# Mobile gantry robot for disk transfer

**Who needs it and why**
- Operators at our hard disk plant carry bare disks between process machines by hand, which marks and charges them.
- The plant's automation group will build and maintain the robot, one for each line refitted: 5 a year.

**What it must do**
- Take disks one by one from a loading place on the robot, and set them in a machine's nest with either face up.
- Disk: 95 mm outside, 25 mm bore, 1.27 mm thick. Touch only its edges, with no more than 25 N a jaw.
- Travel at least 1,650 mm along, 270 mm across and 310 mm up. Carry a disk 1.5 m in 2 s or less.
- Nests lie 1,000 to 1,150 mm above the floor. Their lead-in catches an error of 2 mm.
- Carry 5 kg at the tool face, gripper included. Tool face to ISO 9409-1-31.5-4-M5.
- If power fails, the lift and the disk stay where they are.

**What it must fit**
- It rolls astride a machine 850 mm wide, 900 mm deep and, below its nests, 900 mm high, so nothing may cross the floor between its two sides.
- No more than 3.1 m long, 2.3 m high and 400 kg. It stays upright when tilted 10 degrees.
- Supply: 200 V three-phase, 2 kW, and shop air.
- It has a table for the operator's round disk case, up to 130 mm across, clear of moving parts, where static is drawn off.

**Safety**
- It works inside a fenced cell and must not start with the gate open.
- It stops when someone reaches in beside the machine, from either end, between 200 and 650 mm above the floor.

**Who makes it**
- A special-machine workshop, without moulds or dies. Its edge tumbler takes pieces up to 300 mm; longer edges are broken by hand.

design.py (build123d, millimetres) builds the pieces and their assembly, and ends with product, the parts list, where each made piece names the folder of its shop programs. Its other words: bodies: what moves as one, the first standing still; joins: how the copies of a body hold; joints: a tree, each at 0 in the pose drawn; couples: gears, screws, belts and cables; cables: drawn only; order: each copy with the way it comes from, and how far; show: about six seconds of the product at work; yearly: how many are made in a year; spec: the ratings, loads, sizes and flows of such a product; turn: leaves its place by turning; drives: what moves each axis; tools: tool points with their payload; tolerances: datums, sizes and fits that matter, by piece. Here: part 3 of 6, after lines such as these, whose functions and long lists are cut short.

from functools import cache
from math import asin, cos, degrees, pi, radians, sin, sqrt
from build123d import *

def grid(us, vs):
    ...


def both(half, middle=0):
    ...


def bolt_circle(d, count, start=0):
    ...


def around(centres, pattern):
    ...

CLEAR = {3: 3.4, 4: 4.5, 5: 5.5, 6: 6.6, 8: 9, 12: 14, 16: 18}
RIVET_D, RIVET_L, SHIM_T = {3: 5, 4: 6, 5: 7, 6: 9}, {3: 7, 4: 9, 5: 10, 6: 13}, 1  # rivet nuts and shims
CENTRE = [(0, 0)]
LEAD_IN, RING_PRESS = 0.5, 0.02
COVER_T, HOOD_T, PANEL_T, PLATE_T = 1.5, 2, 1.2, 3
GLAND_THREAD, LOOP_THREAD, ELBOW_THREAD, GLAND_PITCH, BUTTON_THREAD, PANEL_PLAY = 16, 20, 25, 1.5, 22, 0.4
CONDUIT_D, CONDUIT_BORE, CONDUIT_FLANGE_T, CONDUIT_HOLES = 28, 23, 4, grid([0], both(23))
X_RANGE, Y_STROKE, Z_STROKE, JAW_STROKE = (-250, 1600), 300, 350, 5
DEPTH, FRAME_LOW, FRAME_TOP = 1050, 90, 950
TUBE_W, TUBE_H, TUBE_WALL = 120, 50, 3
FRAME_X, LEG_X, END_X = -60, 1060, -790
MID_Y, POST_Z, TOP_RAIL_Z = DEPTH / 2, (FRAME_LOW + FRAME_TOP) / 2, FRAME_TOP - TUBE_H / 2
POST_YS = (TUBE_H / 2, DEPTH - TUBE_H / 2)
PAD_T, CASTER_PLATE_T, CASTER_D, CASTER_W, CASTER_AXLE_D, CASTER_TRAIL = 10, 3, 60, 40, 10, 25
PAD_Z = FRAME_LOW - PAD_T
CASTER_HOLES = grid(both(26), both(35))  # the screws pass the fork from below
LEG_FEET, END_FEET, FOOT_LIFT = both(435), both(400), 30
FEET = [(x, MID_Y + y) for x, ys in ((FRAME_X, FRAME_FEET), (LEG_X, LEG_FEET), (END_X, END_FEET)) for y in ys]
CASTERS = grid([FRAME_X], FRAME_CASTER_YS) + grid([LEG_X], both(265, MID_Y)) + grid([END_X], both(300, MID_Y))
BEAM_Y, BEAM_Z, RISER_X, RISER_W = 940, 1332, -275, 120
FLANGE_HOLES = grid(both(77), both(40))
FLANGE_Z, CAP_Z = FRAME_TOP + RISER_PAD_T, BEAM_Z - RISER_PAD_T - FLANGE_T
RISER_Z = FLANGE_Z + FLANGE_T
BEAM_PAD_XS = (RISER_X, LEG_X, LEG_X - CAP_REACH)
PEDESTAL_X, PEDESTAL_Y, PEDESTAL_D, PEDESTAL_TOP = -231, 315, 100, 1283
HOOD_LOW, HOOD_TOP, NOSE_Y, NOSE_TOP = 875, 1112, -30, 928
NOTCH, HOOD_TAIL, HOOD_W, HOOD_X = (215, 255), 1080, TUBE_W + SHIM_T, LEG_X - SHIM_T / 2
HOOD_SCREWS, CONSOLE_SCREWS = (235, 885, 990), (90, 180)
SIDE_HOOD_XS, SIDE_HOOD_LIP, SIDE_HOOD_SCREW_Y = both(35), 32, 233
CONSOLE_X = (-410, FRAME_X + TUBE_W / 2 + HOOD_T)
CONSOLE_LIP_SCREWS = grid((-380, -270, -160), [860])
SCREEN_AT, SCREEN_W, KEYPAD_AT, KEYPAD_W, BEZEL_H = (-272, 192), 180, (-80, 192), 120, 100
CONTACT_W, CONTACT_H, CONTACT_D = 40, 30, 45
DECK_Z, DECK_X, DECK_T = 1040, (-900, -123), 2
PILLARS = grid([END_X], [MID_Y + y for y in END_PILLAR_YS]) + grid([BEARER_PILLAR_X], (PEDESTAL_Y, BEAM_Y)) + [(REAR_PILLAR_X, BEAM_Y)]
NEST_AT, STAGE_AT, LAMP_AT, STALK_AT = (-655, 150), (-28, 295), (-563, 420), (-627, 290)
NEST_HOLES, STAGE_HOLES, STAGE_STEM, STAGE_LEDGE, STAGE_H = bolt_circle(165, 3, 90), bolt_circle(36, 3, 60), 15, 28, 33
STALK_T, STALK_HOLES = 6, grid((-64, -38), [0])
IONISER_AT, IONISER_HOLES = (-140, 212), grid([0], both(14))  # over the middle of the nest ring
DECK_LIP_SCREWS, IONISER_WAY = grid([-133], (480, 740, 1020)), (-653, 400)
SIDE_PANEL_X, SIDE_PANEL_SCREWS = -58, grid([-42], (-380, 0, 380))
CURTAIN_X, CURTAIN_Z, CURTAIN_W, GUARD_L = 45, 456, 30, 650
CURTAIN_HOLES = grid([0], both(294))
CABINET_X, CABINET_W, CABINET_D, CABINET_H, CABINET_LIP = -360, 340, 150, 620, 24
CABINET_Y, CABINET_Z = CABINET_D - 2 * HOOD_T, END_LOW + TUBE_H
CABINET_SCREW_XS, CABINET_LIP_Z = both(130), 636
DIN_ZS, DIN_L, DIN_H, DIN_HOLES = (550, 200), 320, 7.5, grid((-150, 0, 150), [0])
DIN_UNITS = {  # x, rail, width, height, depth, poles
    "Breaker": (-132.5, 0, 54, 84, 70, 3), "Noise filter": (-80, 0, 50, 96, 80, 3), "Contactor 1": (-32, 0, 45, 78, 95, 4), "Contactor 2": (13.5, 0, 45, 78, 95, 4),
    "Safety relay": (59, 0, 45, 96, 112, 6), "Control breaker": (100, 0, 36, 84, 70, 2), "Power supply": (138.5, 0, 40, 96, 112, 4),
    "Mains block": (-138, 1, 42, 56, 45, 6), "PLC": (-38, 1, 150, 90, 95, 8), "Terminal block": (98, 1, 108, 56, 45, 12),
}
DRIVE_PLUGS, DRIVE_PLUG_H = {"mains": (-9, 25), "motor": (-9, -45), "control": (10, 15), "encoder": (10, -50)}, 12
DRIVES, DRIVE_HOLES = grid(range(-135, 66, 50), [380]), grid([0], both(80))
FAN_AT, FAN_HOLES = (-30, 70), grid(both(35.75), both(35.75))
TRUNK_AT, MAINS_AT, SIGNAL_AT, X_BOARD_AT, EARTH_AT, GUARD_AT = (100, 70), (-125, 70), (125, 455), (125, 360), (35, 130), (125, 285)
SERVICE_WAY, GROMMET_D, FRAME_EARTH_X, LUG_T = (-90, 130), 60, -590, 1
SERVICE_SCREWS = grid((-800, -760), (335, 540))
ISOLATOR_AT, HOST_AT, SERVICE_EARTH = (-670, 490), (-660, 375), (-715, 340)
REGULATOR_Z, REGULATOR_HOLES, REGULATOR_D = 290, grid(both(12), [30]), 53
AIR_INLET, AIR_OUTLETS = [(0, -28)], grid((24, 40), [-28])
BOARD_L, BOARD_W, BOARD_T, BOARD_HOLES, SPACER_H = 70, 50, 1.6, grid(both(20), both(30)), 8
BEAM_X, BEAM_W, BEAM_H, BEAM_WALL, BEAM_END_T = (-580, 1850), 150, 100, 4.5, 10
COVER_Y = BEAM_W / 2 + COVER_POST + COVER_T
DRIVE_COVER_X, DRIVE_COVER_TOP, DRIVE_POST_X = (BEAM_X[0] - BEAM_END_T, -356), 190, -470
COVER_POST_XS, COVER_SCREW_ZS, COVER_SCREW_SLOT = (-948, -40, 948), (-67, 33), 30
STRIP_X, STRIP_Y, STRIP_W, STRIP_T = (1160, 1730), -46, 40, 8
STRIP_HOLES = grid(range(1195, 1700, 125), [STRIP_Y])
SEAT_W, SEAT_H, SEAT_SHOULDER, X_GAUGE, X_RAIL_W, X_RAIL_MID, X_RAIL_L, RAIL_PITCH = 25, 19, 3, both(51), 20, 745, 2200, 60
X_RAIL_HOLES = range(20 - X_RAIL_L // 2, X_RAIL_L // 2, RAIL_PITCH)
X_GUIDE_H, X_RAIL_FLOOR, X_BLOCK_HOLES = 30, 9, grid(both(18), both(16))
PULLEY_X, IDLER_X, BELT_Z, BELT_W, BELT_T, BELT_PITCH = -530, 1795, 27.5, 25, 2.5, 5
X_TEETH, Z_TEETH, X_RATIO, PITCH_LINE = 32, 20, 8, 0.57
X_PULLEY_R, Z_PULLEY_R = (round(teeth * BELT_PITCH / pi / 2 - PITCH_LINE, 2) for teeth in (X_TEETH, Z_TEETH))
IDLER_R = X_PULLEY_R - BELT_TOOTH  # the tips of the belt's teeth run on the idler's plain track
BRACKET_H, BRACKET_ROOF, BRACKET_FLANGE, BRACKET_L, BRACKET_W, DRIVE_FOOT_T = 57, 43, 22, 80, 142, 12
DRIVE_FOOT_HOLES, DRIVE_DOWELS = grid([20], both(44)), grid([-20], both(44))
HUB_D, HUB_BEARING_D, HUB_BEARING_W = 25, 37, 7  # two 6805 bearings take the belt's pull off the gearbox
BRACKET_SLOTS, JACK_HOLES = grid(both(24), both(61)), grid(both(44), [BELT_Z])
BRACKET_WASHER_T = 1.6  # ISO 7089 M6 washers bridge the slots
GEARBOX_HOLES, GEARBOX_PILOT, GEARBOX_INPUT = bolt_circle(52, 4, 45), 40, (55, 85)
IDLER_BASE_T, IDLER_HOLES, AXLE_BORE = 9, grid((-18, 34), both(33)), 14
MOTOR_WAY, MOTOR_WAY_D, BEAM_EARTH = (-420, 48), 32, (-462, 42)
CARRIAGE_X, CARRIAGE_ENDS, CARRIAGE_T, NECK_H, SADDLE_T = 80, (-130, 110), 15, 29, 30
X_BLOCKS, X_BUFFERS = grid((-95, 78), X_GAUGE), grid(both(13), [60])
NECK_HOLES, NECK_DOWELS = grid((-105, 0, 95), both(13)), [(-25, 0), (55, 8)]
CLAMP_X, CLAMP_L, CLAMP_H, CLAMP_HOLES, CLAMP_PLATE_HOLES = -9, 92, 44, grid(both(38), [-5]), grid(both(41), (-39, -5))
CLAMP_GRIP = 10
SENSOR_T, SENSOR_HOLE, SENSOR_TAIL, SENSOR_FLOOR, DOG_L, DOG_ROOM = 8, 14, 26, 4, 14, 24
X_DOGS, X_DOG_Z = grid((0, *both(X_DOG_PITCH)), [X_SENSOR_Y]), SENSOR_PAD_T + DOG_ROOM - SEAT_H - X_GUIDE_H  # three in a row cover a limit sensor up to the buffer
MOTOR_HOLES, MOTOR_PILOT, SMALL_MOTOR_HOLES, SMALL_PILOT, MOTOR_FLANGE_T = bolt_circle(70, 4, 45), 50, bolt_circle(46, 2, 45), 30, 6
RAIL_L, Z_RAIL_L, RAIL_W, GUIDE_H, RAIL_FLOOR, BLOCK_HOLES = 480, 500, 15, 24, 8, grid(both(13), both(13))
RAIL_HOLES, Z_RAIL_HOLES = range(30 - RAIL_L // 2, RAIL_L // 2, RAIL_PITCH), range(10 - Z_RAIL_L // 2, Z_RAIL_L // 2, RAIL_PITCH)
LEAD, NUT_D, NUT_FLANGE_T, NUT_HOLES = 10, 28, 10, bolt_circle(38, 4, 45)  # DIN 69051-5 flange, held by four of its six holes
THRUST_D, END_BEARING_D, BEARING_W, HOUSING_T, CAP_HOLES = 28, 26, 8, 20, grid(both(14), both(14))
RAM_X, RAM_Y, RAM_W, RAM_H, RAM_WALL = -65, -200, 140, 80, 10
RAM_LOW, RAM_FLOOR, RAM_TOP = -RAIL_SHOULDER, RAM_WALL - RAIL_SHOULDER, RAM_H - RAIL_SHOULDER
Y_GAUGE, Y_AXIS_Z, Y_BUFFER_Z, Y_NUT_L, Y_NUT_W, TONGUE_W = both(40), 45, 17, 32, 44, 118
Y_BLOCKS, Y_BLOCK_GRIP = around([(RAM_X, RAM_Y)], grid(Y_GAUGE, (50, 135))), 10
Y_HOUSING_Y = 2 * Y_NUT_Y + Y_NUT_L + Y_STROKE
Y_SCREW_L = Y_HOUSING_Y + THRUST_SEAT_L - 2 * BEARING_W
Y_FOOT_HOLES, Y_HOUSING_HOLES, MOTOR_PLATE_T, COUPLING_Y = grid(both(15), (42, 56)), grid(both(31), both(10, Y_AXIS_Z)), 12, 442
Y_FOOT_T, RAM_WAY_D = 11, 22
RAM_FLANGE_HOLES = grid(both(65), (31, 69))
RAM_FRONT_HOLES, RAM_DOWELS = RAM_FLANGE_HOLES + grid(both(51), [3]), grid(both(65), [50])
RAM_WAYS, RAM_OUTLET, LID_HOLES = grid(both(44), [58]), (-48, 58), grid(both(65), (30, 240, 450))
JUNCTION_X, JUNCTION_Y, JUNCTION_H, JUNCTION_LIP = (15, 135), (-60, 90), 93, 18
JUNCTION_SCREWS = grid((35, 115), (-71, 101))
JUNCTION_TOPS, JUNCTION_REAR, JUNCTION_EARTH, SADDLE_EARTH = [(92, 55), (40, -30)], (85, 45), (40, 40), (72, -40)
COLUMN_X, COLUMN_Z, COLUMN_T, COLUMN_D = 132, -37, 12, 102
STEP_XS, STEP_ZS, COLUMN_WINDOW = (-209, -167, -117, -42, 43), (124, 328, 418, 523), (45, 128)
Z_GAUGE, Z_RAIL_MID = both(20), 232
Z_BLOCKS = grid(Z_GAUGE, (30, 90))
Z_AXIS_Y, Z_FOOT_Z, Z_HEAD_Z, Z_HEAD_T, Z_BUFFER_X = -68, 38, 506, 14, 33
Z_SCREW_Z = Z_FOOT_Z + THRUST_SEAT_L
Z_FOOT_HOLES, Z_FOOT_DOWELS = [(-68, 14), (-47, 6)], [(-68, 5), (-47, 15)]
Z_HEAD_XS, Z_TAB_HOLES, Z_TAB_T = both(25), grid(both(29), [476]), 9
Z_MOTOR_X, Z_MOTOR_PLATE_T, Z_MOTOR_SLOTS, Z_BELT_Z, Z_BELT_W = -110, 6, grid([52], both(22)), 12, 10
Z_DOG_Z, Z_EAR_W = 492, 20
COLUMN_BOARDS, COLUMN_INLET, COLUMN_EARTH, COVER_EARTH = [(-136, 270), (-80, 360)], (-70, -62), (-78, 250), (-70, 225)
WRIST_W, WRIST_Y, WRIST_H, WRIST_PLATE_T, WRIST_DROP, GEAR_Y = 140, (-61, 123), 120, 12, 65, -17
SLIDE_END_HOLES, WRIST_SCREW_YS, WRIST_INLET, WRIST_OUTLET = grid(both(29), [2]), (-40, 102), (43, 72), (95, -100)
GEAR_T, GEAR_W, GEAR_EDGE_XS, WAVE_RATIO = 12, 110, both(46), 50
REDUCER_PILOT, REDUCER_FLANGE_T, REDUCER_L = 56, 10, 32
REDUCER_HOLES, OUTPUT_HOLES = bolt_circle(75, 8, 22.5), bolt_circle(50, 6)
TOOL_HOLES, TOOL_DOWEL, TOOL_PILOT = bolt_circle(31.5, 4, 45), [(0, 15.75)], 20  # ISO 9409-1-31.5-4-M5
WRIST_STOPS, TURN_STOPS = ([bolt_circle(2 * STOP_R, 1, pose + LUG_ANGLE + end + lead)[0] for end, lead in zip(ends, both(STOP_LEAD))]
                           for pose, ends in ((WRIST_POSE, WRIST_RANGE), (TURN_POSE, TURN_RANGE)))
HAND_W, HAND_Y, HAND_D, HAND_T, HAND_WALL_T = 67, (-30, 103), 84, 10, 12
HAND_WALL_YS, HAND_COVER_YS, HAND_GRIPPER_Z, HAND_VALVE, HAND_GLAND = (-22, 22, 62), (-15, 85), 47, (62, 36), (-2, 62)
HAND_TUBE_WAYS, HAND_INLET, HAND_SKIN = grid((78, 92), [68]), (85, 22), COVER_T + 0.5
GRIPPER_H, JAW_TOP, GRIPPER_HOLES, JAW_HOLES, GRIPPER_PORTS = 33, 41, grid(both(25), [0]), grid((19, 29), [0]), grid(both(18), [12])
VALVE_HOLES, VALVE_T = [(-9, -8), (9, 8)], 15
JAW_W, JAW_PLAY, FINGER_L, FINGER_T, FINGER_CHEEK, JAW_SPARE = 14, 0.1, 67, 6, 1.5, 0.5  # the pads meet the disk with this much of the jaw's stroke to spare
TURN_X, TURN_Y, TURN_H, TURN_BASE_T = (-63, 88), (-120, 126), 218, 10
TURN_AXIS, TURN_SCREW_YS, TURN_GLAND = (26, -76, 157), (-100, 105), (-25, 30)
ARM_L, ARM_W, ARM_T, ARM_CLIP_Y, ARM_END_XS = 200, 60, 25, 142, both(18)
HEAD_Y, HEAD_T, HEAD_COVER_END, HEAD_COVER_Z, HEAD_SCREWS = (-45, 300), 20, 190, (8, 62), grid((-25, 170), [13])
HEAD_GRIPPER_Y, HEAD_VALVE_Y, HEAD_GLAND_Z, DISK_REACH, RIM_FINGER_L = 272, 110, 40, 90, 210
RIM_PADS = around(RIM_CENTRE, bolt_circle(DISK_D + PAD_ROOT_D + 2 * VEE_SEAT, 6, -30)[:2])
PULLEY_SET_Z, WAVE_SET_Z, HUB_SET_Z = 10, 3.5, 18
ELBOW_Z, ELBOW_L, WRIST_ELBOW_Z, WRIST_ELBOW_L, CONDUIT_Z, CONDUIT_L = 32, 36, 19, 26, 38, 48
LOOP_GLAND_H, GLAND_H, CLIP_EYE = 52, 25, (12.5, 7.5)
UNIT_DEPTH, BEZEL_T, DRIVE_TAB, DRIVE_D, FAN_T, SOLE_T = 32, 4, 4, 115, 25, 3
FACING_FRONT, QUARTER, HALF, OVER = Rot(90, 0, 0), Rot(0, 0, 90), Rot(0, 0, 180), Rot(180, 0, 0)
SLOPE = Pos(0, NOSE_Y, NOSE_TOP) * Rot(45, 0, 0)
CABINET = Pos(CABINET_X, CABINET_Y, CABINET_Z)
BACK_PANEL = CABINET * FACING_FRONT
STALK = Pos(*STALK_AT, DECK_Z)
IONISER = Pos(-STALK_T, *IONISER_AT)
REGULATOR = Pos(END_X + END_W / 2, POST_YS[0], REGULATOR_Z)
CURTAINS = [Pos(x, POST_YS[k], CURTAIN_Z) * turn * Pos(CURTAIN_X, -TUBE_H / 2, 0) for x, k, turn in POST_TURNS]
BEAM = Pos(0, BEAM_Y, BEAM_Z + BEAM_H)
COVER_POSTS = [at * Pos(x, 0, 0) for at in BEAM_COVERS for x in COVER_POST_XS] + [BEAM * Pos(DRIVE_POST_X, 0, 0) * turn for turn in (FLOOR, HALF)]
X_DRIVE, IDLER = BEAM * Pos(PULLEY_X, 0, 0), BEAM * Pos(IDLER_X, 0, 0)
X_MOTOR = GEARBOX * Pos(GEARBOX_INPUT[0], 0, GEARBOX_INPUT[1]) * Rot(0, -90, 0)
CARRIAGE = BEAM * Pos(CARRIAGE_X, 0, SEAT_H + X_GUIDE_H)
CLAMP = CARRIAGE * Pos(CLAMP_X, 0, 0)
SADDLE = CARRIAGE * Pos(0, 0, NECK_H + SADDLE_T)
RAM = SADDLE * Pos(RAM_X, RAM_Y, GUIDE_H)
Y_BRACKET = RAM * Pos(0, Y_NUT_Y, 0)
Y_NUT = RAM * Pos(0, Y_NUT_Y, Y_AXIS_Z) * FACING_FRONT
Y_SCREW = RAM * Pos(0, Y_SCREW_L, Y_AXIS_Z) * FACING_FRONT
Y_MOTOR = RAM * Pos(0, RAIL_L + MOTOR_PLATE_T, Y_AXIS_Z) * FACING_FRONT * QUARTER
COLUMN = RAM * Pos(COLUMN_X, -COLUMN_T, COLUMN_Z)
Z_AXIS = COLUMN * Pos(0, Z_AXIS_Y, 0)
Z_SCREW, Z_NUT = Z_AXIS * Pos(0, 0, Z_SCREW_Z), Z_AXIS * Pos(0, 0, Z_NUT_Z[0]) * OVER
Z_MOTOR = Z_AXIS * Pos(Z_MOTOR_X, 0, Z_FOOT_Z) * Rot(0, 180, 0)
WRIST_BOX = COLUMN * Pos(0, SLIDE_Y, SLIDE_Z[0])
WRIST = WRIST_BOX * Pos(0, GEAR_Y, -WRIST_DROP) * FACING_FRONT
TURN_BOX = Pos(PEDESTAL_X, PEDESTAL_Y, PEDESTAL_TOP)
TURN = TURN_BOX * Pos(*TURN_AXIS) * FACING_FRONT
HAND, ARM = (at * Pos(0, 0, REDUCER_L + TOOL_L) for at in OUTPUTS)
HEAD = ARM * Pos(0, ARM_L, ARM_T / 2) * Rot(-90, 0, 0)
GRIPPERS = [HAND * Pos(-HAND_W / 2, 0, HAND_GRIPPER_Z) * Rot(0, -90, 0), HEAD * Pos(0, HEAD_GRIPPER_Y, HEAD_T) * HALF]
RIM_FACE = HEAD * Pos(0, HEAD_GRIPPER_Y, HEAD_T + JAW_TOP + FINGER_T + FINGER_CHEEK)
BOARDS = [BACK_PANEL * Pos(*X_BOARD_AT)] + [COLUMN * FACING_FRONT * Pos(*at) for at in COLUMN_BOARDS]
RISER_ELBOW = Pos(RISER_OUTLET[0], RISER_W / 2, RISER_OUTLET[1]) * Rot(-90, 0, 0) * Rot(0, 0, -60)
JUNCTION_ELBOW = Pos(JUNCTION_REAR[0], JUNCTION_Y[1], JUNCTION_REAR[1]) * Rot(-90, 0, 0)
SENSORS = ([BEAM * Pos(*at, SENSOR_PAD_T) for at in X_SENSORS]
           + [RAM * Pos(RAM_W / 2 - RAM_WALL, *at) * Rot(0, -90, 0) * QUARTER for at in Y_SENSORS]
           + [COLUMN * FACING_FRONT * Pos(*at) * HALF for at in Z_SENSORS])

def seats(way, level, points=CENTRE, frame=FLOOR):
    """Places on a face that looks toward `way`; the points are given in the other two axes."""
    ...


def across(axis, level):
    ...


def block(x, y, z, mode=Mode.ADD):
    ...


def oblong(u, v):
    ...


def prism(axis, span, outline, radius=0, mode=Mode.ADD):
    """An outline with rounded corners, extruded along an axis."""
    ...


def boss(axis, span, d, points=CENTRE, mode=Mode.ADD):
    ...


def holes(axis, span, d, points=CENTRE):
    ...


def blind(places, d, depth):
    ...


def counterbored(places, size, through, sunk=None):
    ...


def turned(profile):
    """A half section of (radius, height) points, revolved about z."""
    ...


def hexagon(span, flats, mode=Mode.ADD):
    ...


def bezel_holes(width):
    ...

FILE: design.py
def make_board_spacer():
    with BuildPart() as spacer:
        hexagon((0, SPACER_H), 5.5)
        boss("z", (-6, 0), 3)
        holes("z", (2, SPACER_H), 3)
    return spacer.part


def make_buffer(d, length, stud):
    with BuildPart() as buffer:
        turned([(0, -7.5), (stud / 2, -7.5), (stud / 2, 0), (d / 2, 0), (d / 2, length - 4), (d / 2 - 1.5, length), (0, length)])
    return buffer.part


# Bought: casters and feet


def make_caster_plate():
    with BuildPart() as plate:
        prism("z", (PAD_Z - CASTER_PLATE_T, PAD_Z), oblong(both(35), both(44)), 8)
        turned([(0, 63), (9, 63), (9, 66), (5, 66), (5, 70), (22, 70), (22, PAD_Z - CASTER_PLATE_T), (0, PAD_Z - CASTER_PLATE_T)])
        holes("z", (70, PAD_Z), CLEAR[8], CASTER_HOLES)
    return plate.part


def make_caster_fork():
    axle, inside, outside = (-CASTER_TRAIL, CASTER_D / 2), CASTER_W / 2 + 1, CASTER_W / 2 + 5
    with BuildPart() as fork:
        prism("x", both(outside), [(-22, 67), (20, 67), (20, 56), (axle[0] + 7, 20), (axle[0] - 12, 22)], 4)
        block(both(inside), both(50), (0, 62), Mode.SUBTRACT)
        boss("z", (62, 69.95), 46)
        holes("z", (62, 66.05), 19)
        holes("z", (62, 70), 10.1)
        boss("x", both(outside), CASTER_AXLE_D, [axle])
        for span in ((-outside - 1.5, -outside), (outside, outside + 1.5)):
            boss("x", span, 15, [axle])
    return fork.part


def make_caster_wheel():
    with BuildPart() as wheel:
        boss("x", both(CASTER_W / 2), CASTER_D)
        fillet(wheel.edges().filter_by(GeomType.CIRCLE), 5)
        boss("x", both(CASTER_W / 2 + 0.8), 20)
        holes("x", both(CASTER_W), CASTER_AXLE_D + 0.1)
    return wheel.part


def make_levelling_foot():
    with BuildPart() as foot:
        turned([(0, SOLE_T), (26, SOLE_T), (26, 7), (12, 16), (8, 16), (8, 179), (7, 180), (0, 180)])
        hexagon((22, 34), 24)
    return foot.part


def make_foot_sole():
    with BuildPart() as sole:
        boss("z", (0, SOLE_T), 50)
    return sole.part


# Bought: guides and screws


def rail_section(width, height, play=0):
    w, h = width / 2 + play, height + play
    side = [(w, 0), (w, 0.42 * height + play), (w - 1.5, 0.52 * height + play), (w - 1.5, 0.68 * height - play), (w, 0.78 * height - play), (w, h)]
    return side + [(-y, z) for y, z in side[::-1]]


def profile_rail(width, height, length, xs, size, floor):
    with BuildPart() as rail:
        prism("x", both(length / 2), rail_section(width, height))
        counterbored(seats("+z", height, grid(xs, [0])), size, height, height - floor)
    return rail.part


def guide_block(rail, width, height, length, pattern, size):
    with BuildPart() as guide:
        block(both(length / 2 - 9), both(width / 2), (4.5, height))
        block(both(length / 2), both(width / 2 - 1), (5, height - 1))
        prism("x", both(length / 2), rail_section(*rail, 0.04), mode=Mode.SUBTRACT)
        blind(seats("+z", height, pattern), size, 7)
    return guide.part


def make_x_rail():
    return profile_rail(X_RAIL_W, 17.5, X_RAIL_L, X_RAIL_HOLES, 5, X_RAIL_FLOOR)


def make_x_block():
    return guide_block((X_RAIL_W, 17.5), 44, X_GUIDE_H, 77, X_BLOCK_HOLES, 5)


def make_rail(length, xs):
    return profile_rail(RAIL_W, 12.5, length, xs, 4, RAIL_FLOOR)


def make_block():
    return guide_block((RAIL_W, 12.5), 34, GUIDE_H, 57, BLOCK_HOLES, 4)


def ball_screw(length, tail):
    end = length + BEARING_W + 1
    with BuildPart() as screw:
        turned([(0, -tail), (4.5, -tail), (5, LEAD_IN - tail), (5, -28), (6, -28), (6, 0), (7.5, 0), (7.5, length), (5, length), (5, end - LEAD_IN), (4.5, end), (0, end)])
        block(both(5), (-5, -4), (-tail, 19 - tail), Mode.SUBTRACT)
    return screw.part


def make_y_ball_screw():
    return ball_screw(Y_SCREW_L, COUPLING_Y + 15 - Y_SCREW_L)


def make_z_ball_screw():
    return ball_screw(Z_HEAD_Z - Z_SCREW_Z, 48)


def make_ball_nut():
    with BuildPart() as nut:
        turned([(7.55, -32), (NUT_D / 2 - 0.5, -32), (NUT_D / 2 - 0.02, -31.5), (NUT_D / 2 - 0.02, 0), (24, 0), (24, NUT_FLANGE_T), (7.55, NUT_FLANGE_T)])
        block(both(26), both(20), both(40), Mode.INTERSECT)
        holes("z", (0, NUT_FLANGE_T), CLEAR[5], NUT_HOLES + bolt_circle(38, 2))
    return nut.part


def make_coupling():
    with BuildPart() as coupling:
        turned([(5, 0), (16, 0), (16, 14), (13, 14), (13, 16), (16, 16), (16, 19), (13, 19), (13, 21), (16, 21), (16, 35), (7, 35), (7, 17), (5, 17)])
    return coupling.part


# Bought: motors, gearing and belts


def servo_case(size, length, pilot, shaft, pattern, screw):
    half = size / 2
    corner = abs(pattern[0][0]) - screw
    with BuildPart() as case:
        prism("z", (22 - length, -MOTOR_FLANGE_T), oblong(both(half), both(half)))
        for x, y in grid((-1, 1), (-1, 1)):
            block((x * corner, x * half), (y * corner, y * half), (-length, 0), Mode.SUBTRACT)
        prism("z", (-MOTOR_FLANGE_T, 0), oblong(both(half), both(half)), 3)
        boss("z", (-length, 22 - length), 2.8 * corner)
        boss("z", (0, 2.5), pilot - 0.04)
        block(both(8), (0, half + 9), (-32, -14))  # power and brake socket
        block(both(8), (0, half + 9), (2 - length, 18 - length))  # encoder socket
        holes("z", (-40, 2.5), shaft + 0.1)
        holes("z", (-36, -10), 2 * shaft + 0.6)
        holes("z", (-MOTOR_FLANGE_T, 0), CLEAR[screw], pattern)
    return case.part


def make_motor(length):
    return servo_case(60, length, MOTOR_PILOT, 14, MOTOR_HOLES, 5)


def make_joint_motor():
    return servo_case(40, 112, SMALL_PILOT, 8, SMALL_MOTOR_HOLES, 4)


def make_motor_shaft(d=14, length=30):
    with BuildPart() as shaft:
        turned([(0, -39.9), (d / 2, -39.9), (d / 2, length - LEAD_IN), (d / 2 - LEAD_IN, length), (0, length)])
        boss("z", (-35.95, -10.05), 2 * d)
        block(both(d), (-d, 1 - d / 2), (8, length), Mode.SUBTRACT)
    return shaft.part


def make_gearbox_housing():
    face, height = GEARBOX_INPUT
    with BuildPart() as housing:
        boss("z", (-3, 0), GEARBOX_PILOT - 0.04)
        boss("z", (0, height - 30), 60)
        prism("x", (-31, face), oblong(both(31), both(31, height)), 3)
        holes("z", (-3, height), 14.1)
        holes("x", (-10, face), 24.1, [(0, height)])
        blind(seats("+x", face, [(0, height)]), MOTOR_PILOT, 4)
        holes("y", (-31, 0), 6, [(face - HUB_SET_Z, height)])
        blind(seats("-z", 0, GEARBOX_HOLES) + seats("+x", face, around([(0, height)], MOTOR_HOLES)), 5, 12)
    return housing.part


def make_gearbox_output():
    with BuildPart() as shaft:
        boss("z", (-40, GEARBOX_INPUT[1] - 12.5), 14)
        block((0, 9), both(2.5), (-38, -16))  # DIN 6885 key
    return shaft.part


def make_gearbox_input():
    with BuildPart() as hub:
        turned([(7, 5), (12, 5), (12, 64.9), (0, 64.9), (0, 31), (7, 31)])
        holes("y", (-12, 0), 4, [(0, HUB_SET_Z)])
    return hub.part


def toothed_rim(teeth, radius, width, flanged=True):
    half = width / 2 + 0.5
    boss("z", both(half), 2 * radius)
    holes("z", both(half), 3.2, bolt_circle(2 * radius - 1.2, teeth))
    for span in ((-half - 1, -half), (half, half + 1)) if flanged else ():
        boss("z", span, 2 * radius + 5)


def make_x_pulley():
    shoulder = BELT_Z - DRIVE_FOOT_T
    with BuildPart() as pulley:
        toothed_rim(X_TEETH, X_PULLEY_R, BELT_W)
        boss("z", both(shoulder), HUB_D + 2.5)
        boss("z", both(shoulder + HUB_BEARING_W), HUB_D)
        holes("z", both(BELT_W), 14)
        block((0, 9.3), both(2.5), both(BELT_W), Mode.SUBTRACT)
        holes("x", (0, 30), 4)
    return pulley.part


def make_z_pulley(shaft, flanged):
    with BuildPart() as pulley:
        toothed_rim(Z_TEETH, Z_PULLEY_R, Z_BELT_W, flanged)
        boss("z", (0, 13.5), 25)
        holes("z", both(14), shaft)
        holes("y", (-13, 0), 4, [(0, PULLEY_SET_Z)])
    return pulley.part


def make_belt(span, radius, width):
    with BuildPart() as belt:  # a closed loop without its teeth
        with BuildSketch(across("z", -width / 2)):
            with Locations((span / 2, 0)):
                SlotCenterToCenter(span, 2 * (radius + BELT_T))
                SlotCenterToCenter(span, 2 * radius, mode=Mode.SUBTRACT)
        extrude(amount=width)
    return belt.part


def make_x_belt():
    span = IDLER_X - PULLEY_X
    with BuildPart() as belt:
        add(make_belt(span, X_PULLEY_R, BELT_W))
        with BuildSketch(across("z", -BELT_W / 2)):  # the teeth that lie on the idler are one band
            with Locations((span, 0)):
                Circle(X_PULLEY_R)
                Circle(IDLER_R, mode=Mode.SUBTRACT)
            split(bisect_by=Plane.YZ.offset(span))
        extrude(amount=BELT_W)
    return belt.part


def make_circular_spline():
    pilot = REDUCER_PILOT / 2 - 0.02
    with BuildPart() as housing:
        turned([(22, -2.5), (pilot, -2.5), (pilot, 0), (42, 0), (42, REDUCER_FLANGE_T), (33, REDUCER_FLANGE_T), (33, 30), (29, 30), (29, 26), (31, 24), (29, 22), (29, 18), (22, 18)])
        holes("z", (0, REDUCER_FLANGE_T), CLEAR[4], REDUCER_HOLES)
    return housing.part


def make_flexspline():
    with BuildPart() as output:
        turned([(21, 5), (21.95, 5), (21.95, 18.05), (28.95, 18.05), (28.95, 22.03), (30.93, 24), (28.95, 25.97), (28.95, REDUCER_L), (TOOL_PILOT / 2 - 0.04, REDUCER_L),
                (TOOL_PILOT / 2 - 0.04, REDUCER_L + 3), (0, REDUCER_L + 3), (0, 18.05), (21, 18.05)])
        blind(seats("+z", REDUCER_L, OUTPUT_HOLES), 4, 11)
    return output.part


def make_wave_generator():
    with BuildPart() as cam:
        turned([(4, 0), (9, 0), (9, 7), (20.95, 7), (20.95, 13), (4, 13)])
        holes("y", (-9, 0), 4, [(0, WAVE_SET_Z)])
    return cam.part


# Bought: air gear


def make_gripper_body():
    with BuildPart() as body:
        prism("x", both(36), oblong(both(25), (0, GRIPPER_H)), 2)
        block(both(36), both(10.05), (21, 29.05), Mode.SUBTRACT)
        block(both(36), both(7.05), (21, GRIPPER_H), Mode.SUBTRACT)
        blind(seats("-z", 0, GRIPPER_HOLES), 5, 12)
        blind(seats("+y", 25, GRIPPER_PORTS), 5, 6)
    return body.part


def make_gripper_jaw():
    with BuildPart() as jaw:
        block((JAW_STROKE, 34), both(JAW_W / 2), (25, JAW_TOP))
        block((JAW_STROKE, 34), both(10), (25, 29))
        block((-10, 34), (0.5, 10), (21.05, 24.7))
        block((JAW_STROKE + 12, 34), (0.5, 10), (24, 26))
        blind(seats("+z", JAW_TOP, JAW_HOLES), 4, 8)
    return jaw.part


def make_air_fitting():
    with BuildPart() as fitting:
        turned([(1, -4), (2.5, -4), (2.5, 0), (4, 0), (4, 14), (5, 14), (5, 16), (2, 16), (2, 4), (1, 4)])
    return fitting.part


def make_gripper_valve():
    with BuildPart() as valve:
        block(both(13), both(15), (0, VALVE_T))
        prism("y", both(36), oblong(both(9), (1, VALVE_T - 1)), 2)
        holes("z", (0, VALVE_T), CLEAR[3], VALVE_HOLES)
    return valve.part


def make_filter_regulator():
    with BuildPart() as unit:
        block((0, 3), both(19), (-45, 38))
        prism("z", (-45, -12), oblong((3, REGULATOR_D), both(20)), 4)
        boss("z", (-12, 20), 28, [(32, 0)])
        boss("z", (-85, -45), 32, [(32, 0)])
        boss("y", (-34, -20), 30, [(32, -28)])
        holes("x", (0, 3), CLEAR[4], REGULATOR_HOLES)
        blind(seats("+x", REGULATOR_D, AIR_INLET) + seats("+y", 20, AIR_OUTLETS), 5, 6)
    return unit.part


def make_ioniser():
    with BuildPart() as bar:
        prism("x", (-40, 0), oblong(both(115), both(32)), 5)
        boss("z", (-38, -32), 12, grid([-22], (-90, -45, 45, 90)))
        blind(seats("+x", 0, IONISER_HOLES), 4, 8)
    return bar.part


# Bought: electrical gear


def make_sensor():
    with BuildPart() as sensor:
        block((-6, SENSOR_TAIL), both(6), (0, SENSOR_T))
        counterbored(seats("+z", SENSOR_T, [(SENSOR_HOLE, 0)]), 3, SENSOR_T, SENSOR_T - SENSOR_FLOOR)
    return sensor.part


def make_light_curtain():
    half = CURTAIN_W / 2
    with BuildPart() as stick:
        prism("z", both(GUARD_L / 2 - 10), oblong(both(half), (-CURTAIN_W, 0)), 3)
        block((half - 1, half), both(7, -half), both(280), Mode.SUBTRACT)
        holes("y", (-CURTAIN_W, 0), CLEAR[5], CURTAIN_HOLES)
    return stick.part


def make_loop_gland():
    way, r = 6.6, LOOP_THREAD / 2
    with BuildPart() as gland:
        turned([(way, -9), (r, -9), (r, 9), (13, 9), (13, 26), (11, 28), (11, 44), (8, LOOP_GLAND_H), (way, LOOP_GLAND_H)])
        hexagon((0, 4), 24)
        holes("z", (0, 4), 2 * way)
    return gland.part


def quarter_bend(d, low, height, length, radius, mode=Mode.ADD):
    """A round bar that rises along z and turns toward x."""
    with BuildLine(Plane.XZ) as path:
        FilletPolyline((0, low), (0, height), (length, height), radius=radius)
    with BuildSketch(across("z", low)) as section:
        Circle(d / 2)
    sweep(section.sketch, path.line, mode=mode)


def make_elbow_gland(thread, height, length):
    with BuildPart() as elbow:
        boss("z", (-9, 0), thread)
        hexagon((0, 5), thread + 5)
        quarter_bend(thread - 2, 0, height, length, 0.8 * thread)
        boss("x", (0.65 * length, length), thread + 3, [(0, height)])
        quarter_bend(round(0.7 * thread), -9, height, length, 0.8 * thread, Mode.SUBTRACT)
    return elbow.part


def make_conduit_elbow():
    with BuildPart() as elbow:
        prism("z", (0, CONDUIT_FLANGE_T), oblong(both(18), both(30)), 14)
        quarter_bend(CONDUIT_BORE + 6, 0, CONDUIT_Z, CONDUIT_L, 26)
        boss("x", (CONDUIT_L - 18, CONDUIT_L), CONDUIT_D + 7, [(0, CONDUIT_Z)])
        quarter_bend(CONDUIT_BORE, 0, CONDUIT_Z, CONDUIT_L, 26, Mode.SUBTRACT)
        holes("z", (0, CONDUIT_FLANGE_T), CLEAR[5], CONDUIT_HOLES)
    return elbow.part


def make_gland():
    r, cap = GLAND_THREAD / 2, 10.6
    with BuildPart() as gland:
        turned([(0, -8), (r, -8), (r, 5.5), (cap, 5.5), (cap, GLAND_H - 5), (r, GLAND_H), (0, GLAND_H)])
        hexagon((0, 3.5), 19)
        holes("z", (-8, GLAND_H), 10.2)
    return gland.part


def make_mains_plug():
    with BuildPart() as plug:
        turned([(0, 0), (9, 0), (12, 20), (20, 30), (20, 75), (0, 75)])
        boss("z", (75, 92), 5, bolt_circle(22, 4))
    return plug.part


def make_earth_lug():
    with BuildPart() as lug:
        prism("z", (0, LUG_T), oblong(both(4.5), (-4.5, 18)), 4)
        block(both(2.5), (9, 17), (0, 5))
        holes("z", (0, LUG_T), 4.3)
    return lug.part


def make_grommet(hole, wall):
    r, lip = hole / 2, min(2, hole / 15)
    with BuildPart() as grommet:
        turned([(r - 2, -2 - wall), (r + lip, -2 - wall), (r + lip, -wall), (r, -wall), (r, 0), (r + 2, 0), (r + 2, 2), (r - 2, 2)])
    return grommet.part


def make_cable_clip():
    with BuildPart() as clip:
        block(both(5), (-5, 10), (0, 3))
        prism("x", both(5), oblong((5, 20), (0, 15)), 3)
        holes("x", both(5), 9.4, [CLIP_EYE])
        holes("z", (0, 3), CLEAR[3])
    return clip.part


def panel_unit(head):
    """A 22 mm panel device; `head` is its half section above the panel."""
    r = BUTTON_THREAD / 2
    with BuildPart() as unit:
        turned([(0, -UNIT_DEPTH), (r - 1, -UNIT_DEPTH), (r - 1, -12), (r, -12), (r, 0), *head])
    return unit.part


def make_push_button():
    return panel_unit([(15, 0), (15, 7), (14, 9), (11.5, 9), (11.5, 13), (0, 14)])


def make_stop_button():
    return panel_unit([(15, 0), (15, 10), (9, 10), (9, 18), (20, 18), (20, 25), (14, 30), (0, 32)])


def make_contact_block():
    with BuildPart() as contacts:
        block(both(CONTACT_W / 2), both(CONTACT_H / 2), (-CONTACT_D, -12))
        holes("z", (-UNIT_DEPTH, -12), BUTTON_THREAD - 2)
    return contacts.part


def make_signal_lamp():
    return panel_unit([(18, 0), (18, 6), (9, 10), (9, 42), (16, 46), (16, 114), (11, 120), (0, 120)])


def make_host_socket():
    return panel_unit([(22, 0), (22, 4), (17, 4), (17, 20), (14, 20), (14, 8), (0, 8)])


def make_isolator():
    with BuildPart() as switch:
        add(panel_unit([(24, 0), (24, 14), (0, 14)]))
        prism("z", (0, 6), oblong(both(32), both(32)), 5)
        prism("z", (14, 32), oblong(both(6), both(23)), 3)
    return switch.part


def bezel_unit(width):
    prism("z", (0, BEZEL_T), oblong(both(width / 2), both(BEZEL_H / 2)), 3)
    block(both(width / 2 - 11), both(BEZEL_H / 2 - 11), (-UNIT_DEPTH, 0))
    holes("z", (0, BEZEL_T), CLEAR[3], bezel_holes(width))


def make_touch_screen():
    with BuildPart() as screen:
        bezel_unit(SCREEN_W)
        block(both(SCREEN_W / 2 - 22), both(BEZEL_H / 2 - 14), (BEZEL_T - 1, BEZEL_T), Mode.SUBTRACT)
    return screen.part


def make_keypad():
    with BuildPart() as keypad:
        bezel_unit(KEYPAD_W)
        with Locations((0, 0, BEZEL_T)), GridLocations(20, 20, 5, 4):
            Box(16, 16, 3)
    return keypad.part


def make_din_rail():
    half = [(13.5, 0), (13.5, DIN_H - 1), (17.5, DIN_H - 1), (17.5, DIN_H), (12.5, DIN_H), (12.5, 1)]  # EN 60715, 35 x 7.5
    with BuildPart() as rail:
        prism("x", both(DIN_L / 2), half + [(-y, z) for y, z in half[::-1]])
        holes("z", (0, 1), CLEAR[5], DIN_HOLES)
    return rail.part


def make_din_unit(kind):
    """A stepped housing with a row of terminals above and below, and a foot for the 35 mm rail."""
    width, height, depth, poles = DIN_UNITS[kind][2:]
    shoulder, pitch = 0.7 * depth, width / poles
    with BuildPart() as unit:
        block(both(width / 2), both(height / 2), (-3, shoulder))
        block(both(width / 2), both(height / 2 - 15), (shoulder, depth))
        block(both(width / 2), both(17.5), (-1, 0), Mode.SUBTRACT)
        block(both(width / 2), both(16.9), (-3, 0), Mode.SUBTRACT)
        xs = [pitch * (k + 0.5) - width / 2 for k in range(poles)]
        blind(seats("+z", shoulder, grid(xs, both(height / 2 - 7))), 5, 4)
        with Locations((0, 0, depth)), GridLocations(pitch, 0, poles, 1):
            Box(0.7 * pitch, height / 4, 6)
    return unit.part


def make_servo_drive():
    with BuildPart() as drive:
        block(both(20), both(86), (0, DRIVE_TAB))
        block(both(20), both(74), (0, DRIVE_D))
        with Locations((-17, 0, 36)), GridLocations(0, 16, 1, 8):
            Box(6, 9, 56, mode=Mode.SUBTRACT)
        for x, y in DRIVE_PLUGS.values():
            block(both(6, x), both(16, y), (DRIVE_D, DRIVE_D + DRIVE_PLUG_H))
        block(both(13), (52, 66), (DRIVE_D - 1, DRIVE_D), Mode.SUBTRACT)
        holes("z", (0, DRIVE_TAB), CLEAR[5], DRIVE_HOLES)
    return drive.part


def make_fan():
    with BuildPart() as fan:
        prism("z", (0, FAN_T), oblong(both(40), both(40)), 4)
        turned(oblong((16, 38), (0, FAN_T)))
        with Locations((0, 0, FAN_T / 2)), PolarLocations(27, 7):
            Box(24, 1.5, 18, rotation=(40, 0, 0))
        holes("z", (0, FAN_T), CLEAR[4], FAN_HOLES)
    return fan.part


# Places of small parts


def on_each(frames, way, level, points=CENTRE):
    return [seat for frame in frames for seat in seats(way, level, points, frame)]


def on_rail(unit):
    x, row = DIN_UNITS[unit][:2]
    return BACK_PANEL * Pos(x, DIN_ZS[row], DIN_H)


def behind_cover(seat):
    return seat * Pos(0, 0, -COVER_T) * OVER


FORKS = [Pos(*at) * QUARTER for at in CASTERS]
WHEELS = [at * Pos(0, -CASTER_TRAIL, CASTER_D / 2) for at in FORKS]
RISER_FEET = [Pos(RISER_X, BEAM_Y, 0), Pos(LEG_X, BEAM_Y, 0) * QUARTER, Pos(PEDESTAL_X, PEDESTAL_Y, 0)]
X_RAILS = seats("+z", SEAT_H, grid([X_RAIL_MID], X_GAUGE), BEAM)

Y_RAILS = [RAM * Pos(x, RAIL_L / 2, 0) * QUARTER * OVER for x in Y_GAUGE]
Z_RAILS = [COLUMN * FACING_FRONT * Pos(x, Z_RAIL_MID, GUIDE_H) * QUARTER * OVER for x in Z_GAUGE]
IDLER_BEARINGS = [IDLER * Pos(0, 0, z) for z in (BELT_Z - 9, BELT_Z)]
HUB_BEARINGS = [X_DRIVE * Pos(0, 0, z) for z in (DRIVE_FOOT_T - HUB_BEARING_W, BRACKET_ROOF)]
THRUST_FACES = [at * Pos(0, 0, -2 * BEARING_W) for at in (Y_SCREW, Z_SCREW)]
BEARING_CAPS = [Y_SCREW * OVER, THRUST_FACES[1]]
THRUST_BEARINGS = [at * Pos(0, 0, z) for at in THRUST_FACES for z in (BEARING_W, 0)]
END_BEARINGS = [Y_SCREW * Pos(0, 0, Y_SCREW_L), Z_AXIS * Pos(0, 0, Z_HEAD_Z)]
BUFFERS = (seats("+y", 0, [(0, Y_BUFFER_Z)], RAM) + seats("-y", Y_HOUSING_Y, [(0, Y_BUFFER_Z)], RAM)
           + seats("+z", Z_FOOT_Z + HOUSING_T, [(Z_BUFFER_X, 0)], Z_AXIS) + seats("-z", Z_HEAD_Z, [(Z_BUFFER_X, 0)], Z_AXIS))
DOGS = (seats("-z", X_DOG_Z, X_DOGS, CLAMP) + seats("+x", RAM_W / 2 - RAM_WALL - DOG_ROOM, [(Y_NUT_L / 2, Y_AXIS_Z)], Y_BRACKET)
        + seats("+y", -DOG_ROOM, [(0, Z_DOG_Z)], COLUMN))
DOWELS = (seats("+z", NECK_H, NECK_DOWELS, CARRIAGE) + seats("-y", 0, RAM_DOWELS, RAM) + on_each((HAND, ARM), "+z", 0, TOOL_DOWEL)
          + seats("+y", 0, around([(0, Z_FOOT_Z)], Z_FOOT_DOWELS), COLUMN) + seats("+y", RAIL_L, RAM_DOWELS, RAM) + seats("+z", DRIVE_FOOT_T, DRIVE_DOWELS, X_DRIVE))
JOINT_MOTORS = [at * Pos(0, 0, -GEAR_T) for at in (WRIST, TURN)]
STOP_PINS = seats("+z", 0, WRIST_STOPS, WRIST) + seats("+z", 0, TURN_STOPS, TURN)
PADS = on_each((RIM_FACE * Pos(0, 2 * DISK_REACH, 0) * HALF, RIM_FACE), "+z", 0, RIM_PADS)
FOOT_PLACES = [Pos(x, y, 0 if x == LEG_X else FOOT_LIFT) for x, y in FEET]
CONDUIT_ELBOWS = [Pos(LEG_X, BEAM_Y, RISER_Z) * RISER_ELBOW, SADDLE * JUNCTION_ELBOW]
LOOP_GLANDS = [SADDLE * Pos(*JUNCTION_TOPS[0], JUNCTION_H), WRIST_BOX * Pos(*WRIST_INLET)]
LOOP_ELBOWS = [SADDLE * Pos(*JUNCTION_TOPS[1], JUNCTION_H) * HALF, COLUMN * Pos(*COLUMN_INLET, STEP_ZS[2]) * Rot(0, 0, -135)]
WRIST_ELBOW = seats("-x", -WRIST_W / 2, [WRIST_OUTLET], WRIST_BOX)[0] * HALF
GLANDS = (seats("-x", -HAND_W / 2, [HAND_INLET], HAND) + seats("-y", HAND_Y[0] - HAND_SKIN, [HAND_GLAND], HAND)
          + seats("-y", TURN_Y[0], [TURN_GLAND], TURN_BOX) + seats("-y", HEAD_Y[0] - HAND_SKIN, [(0, HEAD_GLAND_Z)], HEAD))
FITTINGS = on_each(GRIPPERS, "+y", 25, GRIPPER_PORTS) + seats("+y", 20, AIR_OUTLETS, REGULATOR) + seats("+x", REGULATOR_D, AIR_INLET, REGULATOR)
ARM_CLIP = seats("-x", -ARM_W / 2, [(ARM_CLIP_Y, ARM_T / 2)], ARM)[0]
GUARD_SOCKET = BACK_PANEL * Pos(*GUARD_AT, -HOOD_T) * OVER
EARTH_LUGS = (seats("+z", 0, [EARTH_AT], BACK_PANEL) + seats("+y", 0, [SERVICE_EARTH]) + seats("-y", JUNCTION_Y[1] - COVER_T, [JUNCTION_EARTH], SADDLE)
              + seats("+x", STEP_XS[1] + COVER_T, [COVER_EARTH], COLUMN) + seats("+z", CABINET_Z, [(FRAME_EARTH_X, POST_YS[0])])
              + seats("+z", 0, [SADDLE_EARTH], SADDLE) + seats("+z", 0, [BEAM_EARTH], BEAM) + seats("-y", 0, [COLUMN_EARTH], COLUMN))
MAIN_PORTAL = Pos(FRAME_X, MID_Y, 0)
SHIMS = seats("-x", LEG_X - TUBE_W / 2, grid(HOOD_SCREWS, [TOP_RAIL_Z])) + seats("-z", FRAME_TOP - TUBE_H, SIDE_PANEL_SCREWS, MAIN_PORTAL)

# Every screwed joint: (kind, thread, length), the body that carries it, and where the heads bear
SCREWS = {
    "frame casters": (("Cap", 8, 12), "frame", seats("-z", PAD_Z - CASTER_PLATE_T, around(CASTERS[:2] + CASTERS[4:], CASTER_HOLES))),
    "leg casters": (("Cap", 8, 12), "frame", seats("-z", PAD_Z - CASTER_PLATE_T, around(CASTERS[2:4], CASTER_HOLES))),
    "main riser": (("Cap", 12, 25), "frame", seats("+z", RISER_Z, FLANGE_HOLES, RISER_FEET[0])),
    "leg riser": (("Cap", 12, 25), "frame", seats("+z", RISER_Z, FLANGE_HOLES, RISER_FEET[1])),
    "pedestal": (("Cap", 12, 25), "frame", seats("+z", RISER_Z, FLANGE_HOLES, RISER_FEET[2])),
    "beam on frame": (("Cap", 12, 25), "frame", seats("-z", CAP_Z, around([(RISER_X, BEAM_Y)], FLANGE_HOLES))),
    "beam on leg": (("Cap", 12, 25), "frame", seats("-z", CAP_Z, around(grid(BEAM_PAD_XS[1:], [BEAM_Y]), FLANGE_HOLES))),
    "hood right": (("Button", 5, 12), "frame", seats("+x", LEG_X + TUBE_W / 2 + HOOD_T, grid(HOOD_SCREWS, [TOP_RAIL_Z]))),
    "hood left": (("Button", 5, 12), "frame", seats("-x", HOOD_X - HOOD_W / 2 - HOOD_T, grid(HOOD_SCREWS, [TOP_RAIL_Z]))),
    "side hood": (("Button", 5, 12), "frame", seats("+z", FRAME_TOP + COVER_T, [(FRAME_X + x, SIDE_HOOD_SCREW_Y) for x in SIDE_HOOD_XS])),
    "side hood lip": (("Button", 3, 8), "frame", seats("+z", DECK_Z + COVER_T, DECK_LIP_SCREWS)),
    "console cheek": (("Button", 5, 12), "frame", seats("+x", CONSOLE_X[1], grid(CONSOLE_SCREWS, [TOP_RAIL_Z]))),
    "console lip": (("Button", 5, 12), "frame", seats("-y", -HOOD_T, CONSOLE_LIP_SCREWS)),
    "bezels": (("Cap", 3, 10), "frame", seats("+z", BEZEL_T, around([SCREEN_AT], bezel_holes(SCREEN_W)) + around([KEYPAD_AT], bezel_holes(KEYPAD_W)), SLOPE)),
    "deck": (("Button", 5, 10), "frame", seats("+z", DECK_Z, PILLARS)),
    "nest": (("Button", 4, 12), "frame", seats("-z", DECK_Z - DECK_T, around([NEST_AT], NEST_HOLES))),
    "stage": (("Button", 4, 12), "frame", seats("-z", HOOD_TOP - COVER_T, around([STAGE_AT], STAGE_HOLES))),
    "stalk": (("Cap", 5, 16), "frame", seats("+z", STALK_T, STALK_HOLES, STALK)),
    "ioniser": (("Button", 4, 12), "frame", seats("+x", STALK_T, IONISER_HOLES, STALK * IONISER)),
    "side panel foot": (("Button", 4, 12), "frame", seats("+z", FRAME_LOW + TUBE_H + PANEL_T, SIDE_PANEL_SCREWS, MAIN_PORTAL)),
    "side panel head": (("Button", 4, 12), "frame", seats("-z", FRAME_TOP - TUBE_H - SHIM_T - PANEL_T, SIDE_PANEL_SCREWS, MAIN_PORTAL)),
    **{f"curtain {k}": (("Cap", 4, 40), "frame", seats("-y", -CURTAIN_W - COVER_T, CURTAIN_HOLES, at)) for k, at in enumerate(CURTAINS, 1)},
    "service panel": (("Button", 5, 12), "frame", seats("-y", -PLATE_T, SERVICE_SCREWS)),
    "regulator": (("Button", 4, 12), "frame", seats("+x", 3, REGULATOR_HOLES, REGULATOR)),
    "cabinet floor": (("Button", 5, 12), "frame", seats("+z", HOOD_T, grid(CABINET_SCREW_XS, [POST_YS[0] - CABINET_Y]), CABINET)),
    "cabinet lip": (("Button", 5, 12), "frame", seats("-y", HOOD_T - CABINET_D, grid(CABINET_SCREW_XS, [CABINET_LIP_Z]), CABINET)),
    "DIN rails": (("Button", 4, 12), "frame", seats("+z", 1, around(grid([0], DIN_ZS), DIN_HOLES), BACK_PANEL)),
    "drives": (("Button", 4, 12), "frame", seats("+z", DRIVE_TAB, around(DRIVES, DRIVE_HOLES), BACK_PANEL)),
    "earth stud 1": (("Button", 4, 8), "frame", seats("-z", -HOOD_T, frame=EARTH_LUGS[0])),
    "earth stud 2": (("Button", 4, 8), "frame", seats("-z", -PLATE_T, frame=EARTH_LUGS[1])),
    "frame earth": (("Button", 4, 12), "frame", seats("+z", LUG_T, frame=EARTH_LUGS[4])),
    "beam earth": (("Button", 4, 12), "frame", seats("+z", LUG_T, frame=EARTH_LUGS[6])),
    "beam strip": (("Cap", 6, 20), "frame", seats("-z", -BEAM_H - STRIP_T, STRIP_HOLES, BEAM)),
    "riser elbow": (("Cap", 4, 16), "frame", seats("+z", CONDUIT_FLANGE_T, CONDUIT_HOLES, CONDUIT_ELBOWS[0])),
    "fan": (("Cap", 4, 35), "frame", seats("+z", FAN_T, around([FAN_AT], FAN_HOLES), BACK_PANEL)),
    "X board": (("Button", 3, 6), "frame", on_each(BOARDS[:1], "+z", SPACER_H + BOARD_T, BOARD_HOLES)),
    "X rails": (("Cap", 5, 20), "frame", on_each(X_RAILS, "+z", X_RAIL_FLOOR, grid(X_RAIL_HOLES, [0]))),
    "X sensors": (("Cap", 3, 8), "frame", on_each(SENSORS[:3], "+z", SENSOR_FLOOR, [(SENSOR_HOLE, 0)])),
    "gearbox": (("Cap", 5, 20), "frame", seats("-z", BRACKET_ROOF + 5, GEARBOX_HOLES, X_DRIVE)),
    "drive foot": (("Cap", 5, 16), "frame", seats("-z", 5.5, DRIVE_FOOT_HOLES, X_DRIVE)),
    "X motor": (("Cap", 5, 16), "frame", seats("-z", -MOTOR_FLANGE_T, MOTOR_HOLES, X_MOTOR)),
    "X hub": (("Set", 4, 5), "X rotor", seats("-y", -11, [(0, HUB_SET_Z)], X_MOTOR)),
    "X pulley": (("Set", 4, 5), "X pulley", seats("+x", 14, [(0, BELT_Z)], X_DRIVE)),
    "drive bracket": (("Cap", 6, 40), "frame", seats("+z", BRACKET_FLANGE + BRACKET_WASHER_T, BRACKET_SLOTS, X_DRIVE)),
    "belt tension": (("Cap", 8, 35), "frame", seats("-x", DRIVE_COVER_X[0], JACK_HOLES, BEAM)),
    "idler": (("Cap", 6, 10), "frame", seats("+z", BELT_Z + 10.6, frame=IDLER)),
    "idler base": (("Button", 6, 25), "frame", seats("+z", IDLER_BASE_T, IDLER_HOLES, IDLER)),
    "front covers": (("Button", 5, 10), "frame", on_each(COVER_POSTS[:3] + COVER_POSTS[6:7], "-y", -COVER_Y, grid([0], COVER_SCREW_ZS))),
    "rear covers": (("Button", 5, 10), "frame", on_each(COVER_POSTS[3:6] + COVER_POSTS[7:], "-y", -COVER_Y, grid([0], COVER_SCREW_ZS))),
    "X blocks": (("Cap", 5, 16), "carriage", seats("+z", CARRIAGE_T - 5, around(X_BLOCKS, X_BLOCK_HOLES), CARRIAGE)),
    "belt clamp": (("Cap", 5, 20), "carriage", seats("+z", CLAMP_GRIP, CLAMP_HOLES, CLAMP)),
    "clamp plate": (("Cap", 4, 12), "carriage", seats("-y", -X_PULLEY_R - BELT_T - PLATE_T, CLAMP_PLATE_HOLES, CLAMP)),
    "saddle": (("Cap", 8, 35), "carriage", seats("+z", -8.5, NECK_HOLES, SADDLE)),
    "Y blocks": (("Cap", 4, 16), "carriage", seats("-z", -Y_BLOCK_GRIP, around(Y_BLOCKS, BLOCK_HOLES), SADDLE)),
    "Y nut bracket": (("Cap", 5, 20), "carriage", seats("+z", Y_FOOT_T - GUIDE_H, Y_FOOT_HOLES, Y_BRACKET)),
    "Y nut": (("Cap", 5, 20), "carriage", seats("+z", NUT_FLANGE_T, NUT_HOLES, Y_NUT)),
    "junction elbow": (("Cap", 4, 16), "carriage", seats("+z", CONDUIT_FLANGE_T, CONDUIT_HOLES, CONDUIT_ELBOWS[1])),
    "earth stud 3": (("Button", 4, 8), "carriage", seats("-z", -COVER_T, frame=EARTH_LUGS[2])),
    "saddle earth": (("Button", 4, 8), "carriage", seats("+z", LUG_T, frame=EARTH_LUGS[5])),
    "junction box": (("Button", 3, 6), "carriage", seats("+z", COVER_T, JUNCTION_SCREWS, SADDLE)),
    "Y rails": (("Cap", 4, 16), "ram", on_each(Y_RAILS, "+z", RAIL_FLOOR, grid(RAIL_HOLES, [0]))),
    "Y sensors": (("Cap", 3, 8), "ram", on_each(SENSORS[3:6], "+z", SENSOR_FLOOR, [(SENSOR_HOLE, 0)])),
    "Y housing": (("Cap", 5, 16), "ram", seats("+y", RAIL_L + MOTOR_PLATE_T - 5.5, Y_HOUSING_HOLES, RAM)),
    "Y cap": (("Cap", 4, 12), "ram", seats("-z", -PLATE_T, CAP_HOLES, BEARING_CAPS[0])),
    "Y motor plate": (("Cap", 5, 20), "ram", seats("+y", RAIL_L + MOTOR_PLATE_T, RAM_FLANGE_HOLES, RAM)),
    "Y motor": (("Cap", 5, 16), "ram", seats("-z", -MOTOR_FLANGE_T, MOTOR_HOLES, Y_MOTOR)),
    "ram lid": (("Button", 3, 6), "ram", seats("+z", RAM_TOP + COVER_T, LID_HOLES, RAM)),
    "column": (("Cap", 5, 16), "ram", seats("-y", 5.5 - COLUMN_T, RAM_FRONT_HOLES, RAM)),
    "Z blocks": (("Cap", 4, 12), "ram", seats("+y", COLUMN_T - 6, around(Z_BLOCKS, BLOCK_HOLES), COLUMN)),
    "Z sensors": (("Cap", 3, 8), "ram", on_each(SENSORS[6:], "+z", SENSOR_FLOOR, [(SENSOR_HOLE, 0)])),
    "Z foot": (("Cap", 6, 16), "ram", seats("+y", COLUMN_T - 6.5, around([(0, Z_FOOT_Z)], Z_FOOT_HOLES), COLUMN)),
    "Z head": (("Cap", 5, 16), "ram", seats("+y", COLUMN_T - 5.5, grid(Z_HEAD_XS, [Z_HEAD_Z + Z_HEAD_T / 2]), COLUMN)),
    "Z cap": (("Cap", 4, 12), "ram", seats("-z", -PLATE_T, CAP_HOLES, BEARING_CAPS[1])),
    "Z motor": (("Cap", 5, 12), "ram", seats("-z", -MOTOR_FLANGE_T, MOTOR_HOLES, Z_MOTOR)),
    "Z motor plate": (("Cap", 5, 16), "ram", seats("-z", Z_FOOT_Z - Z_MOTOR_PLATE_T, around([(Z_MOTOR_X, 0)], Z_MOTOR_SLOTS), Z_AXIS)),
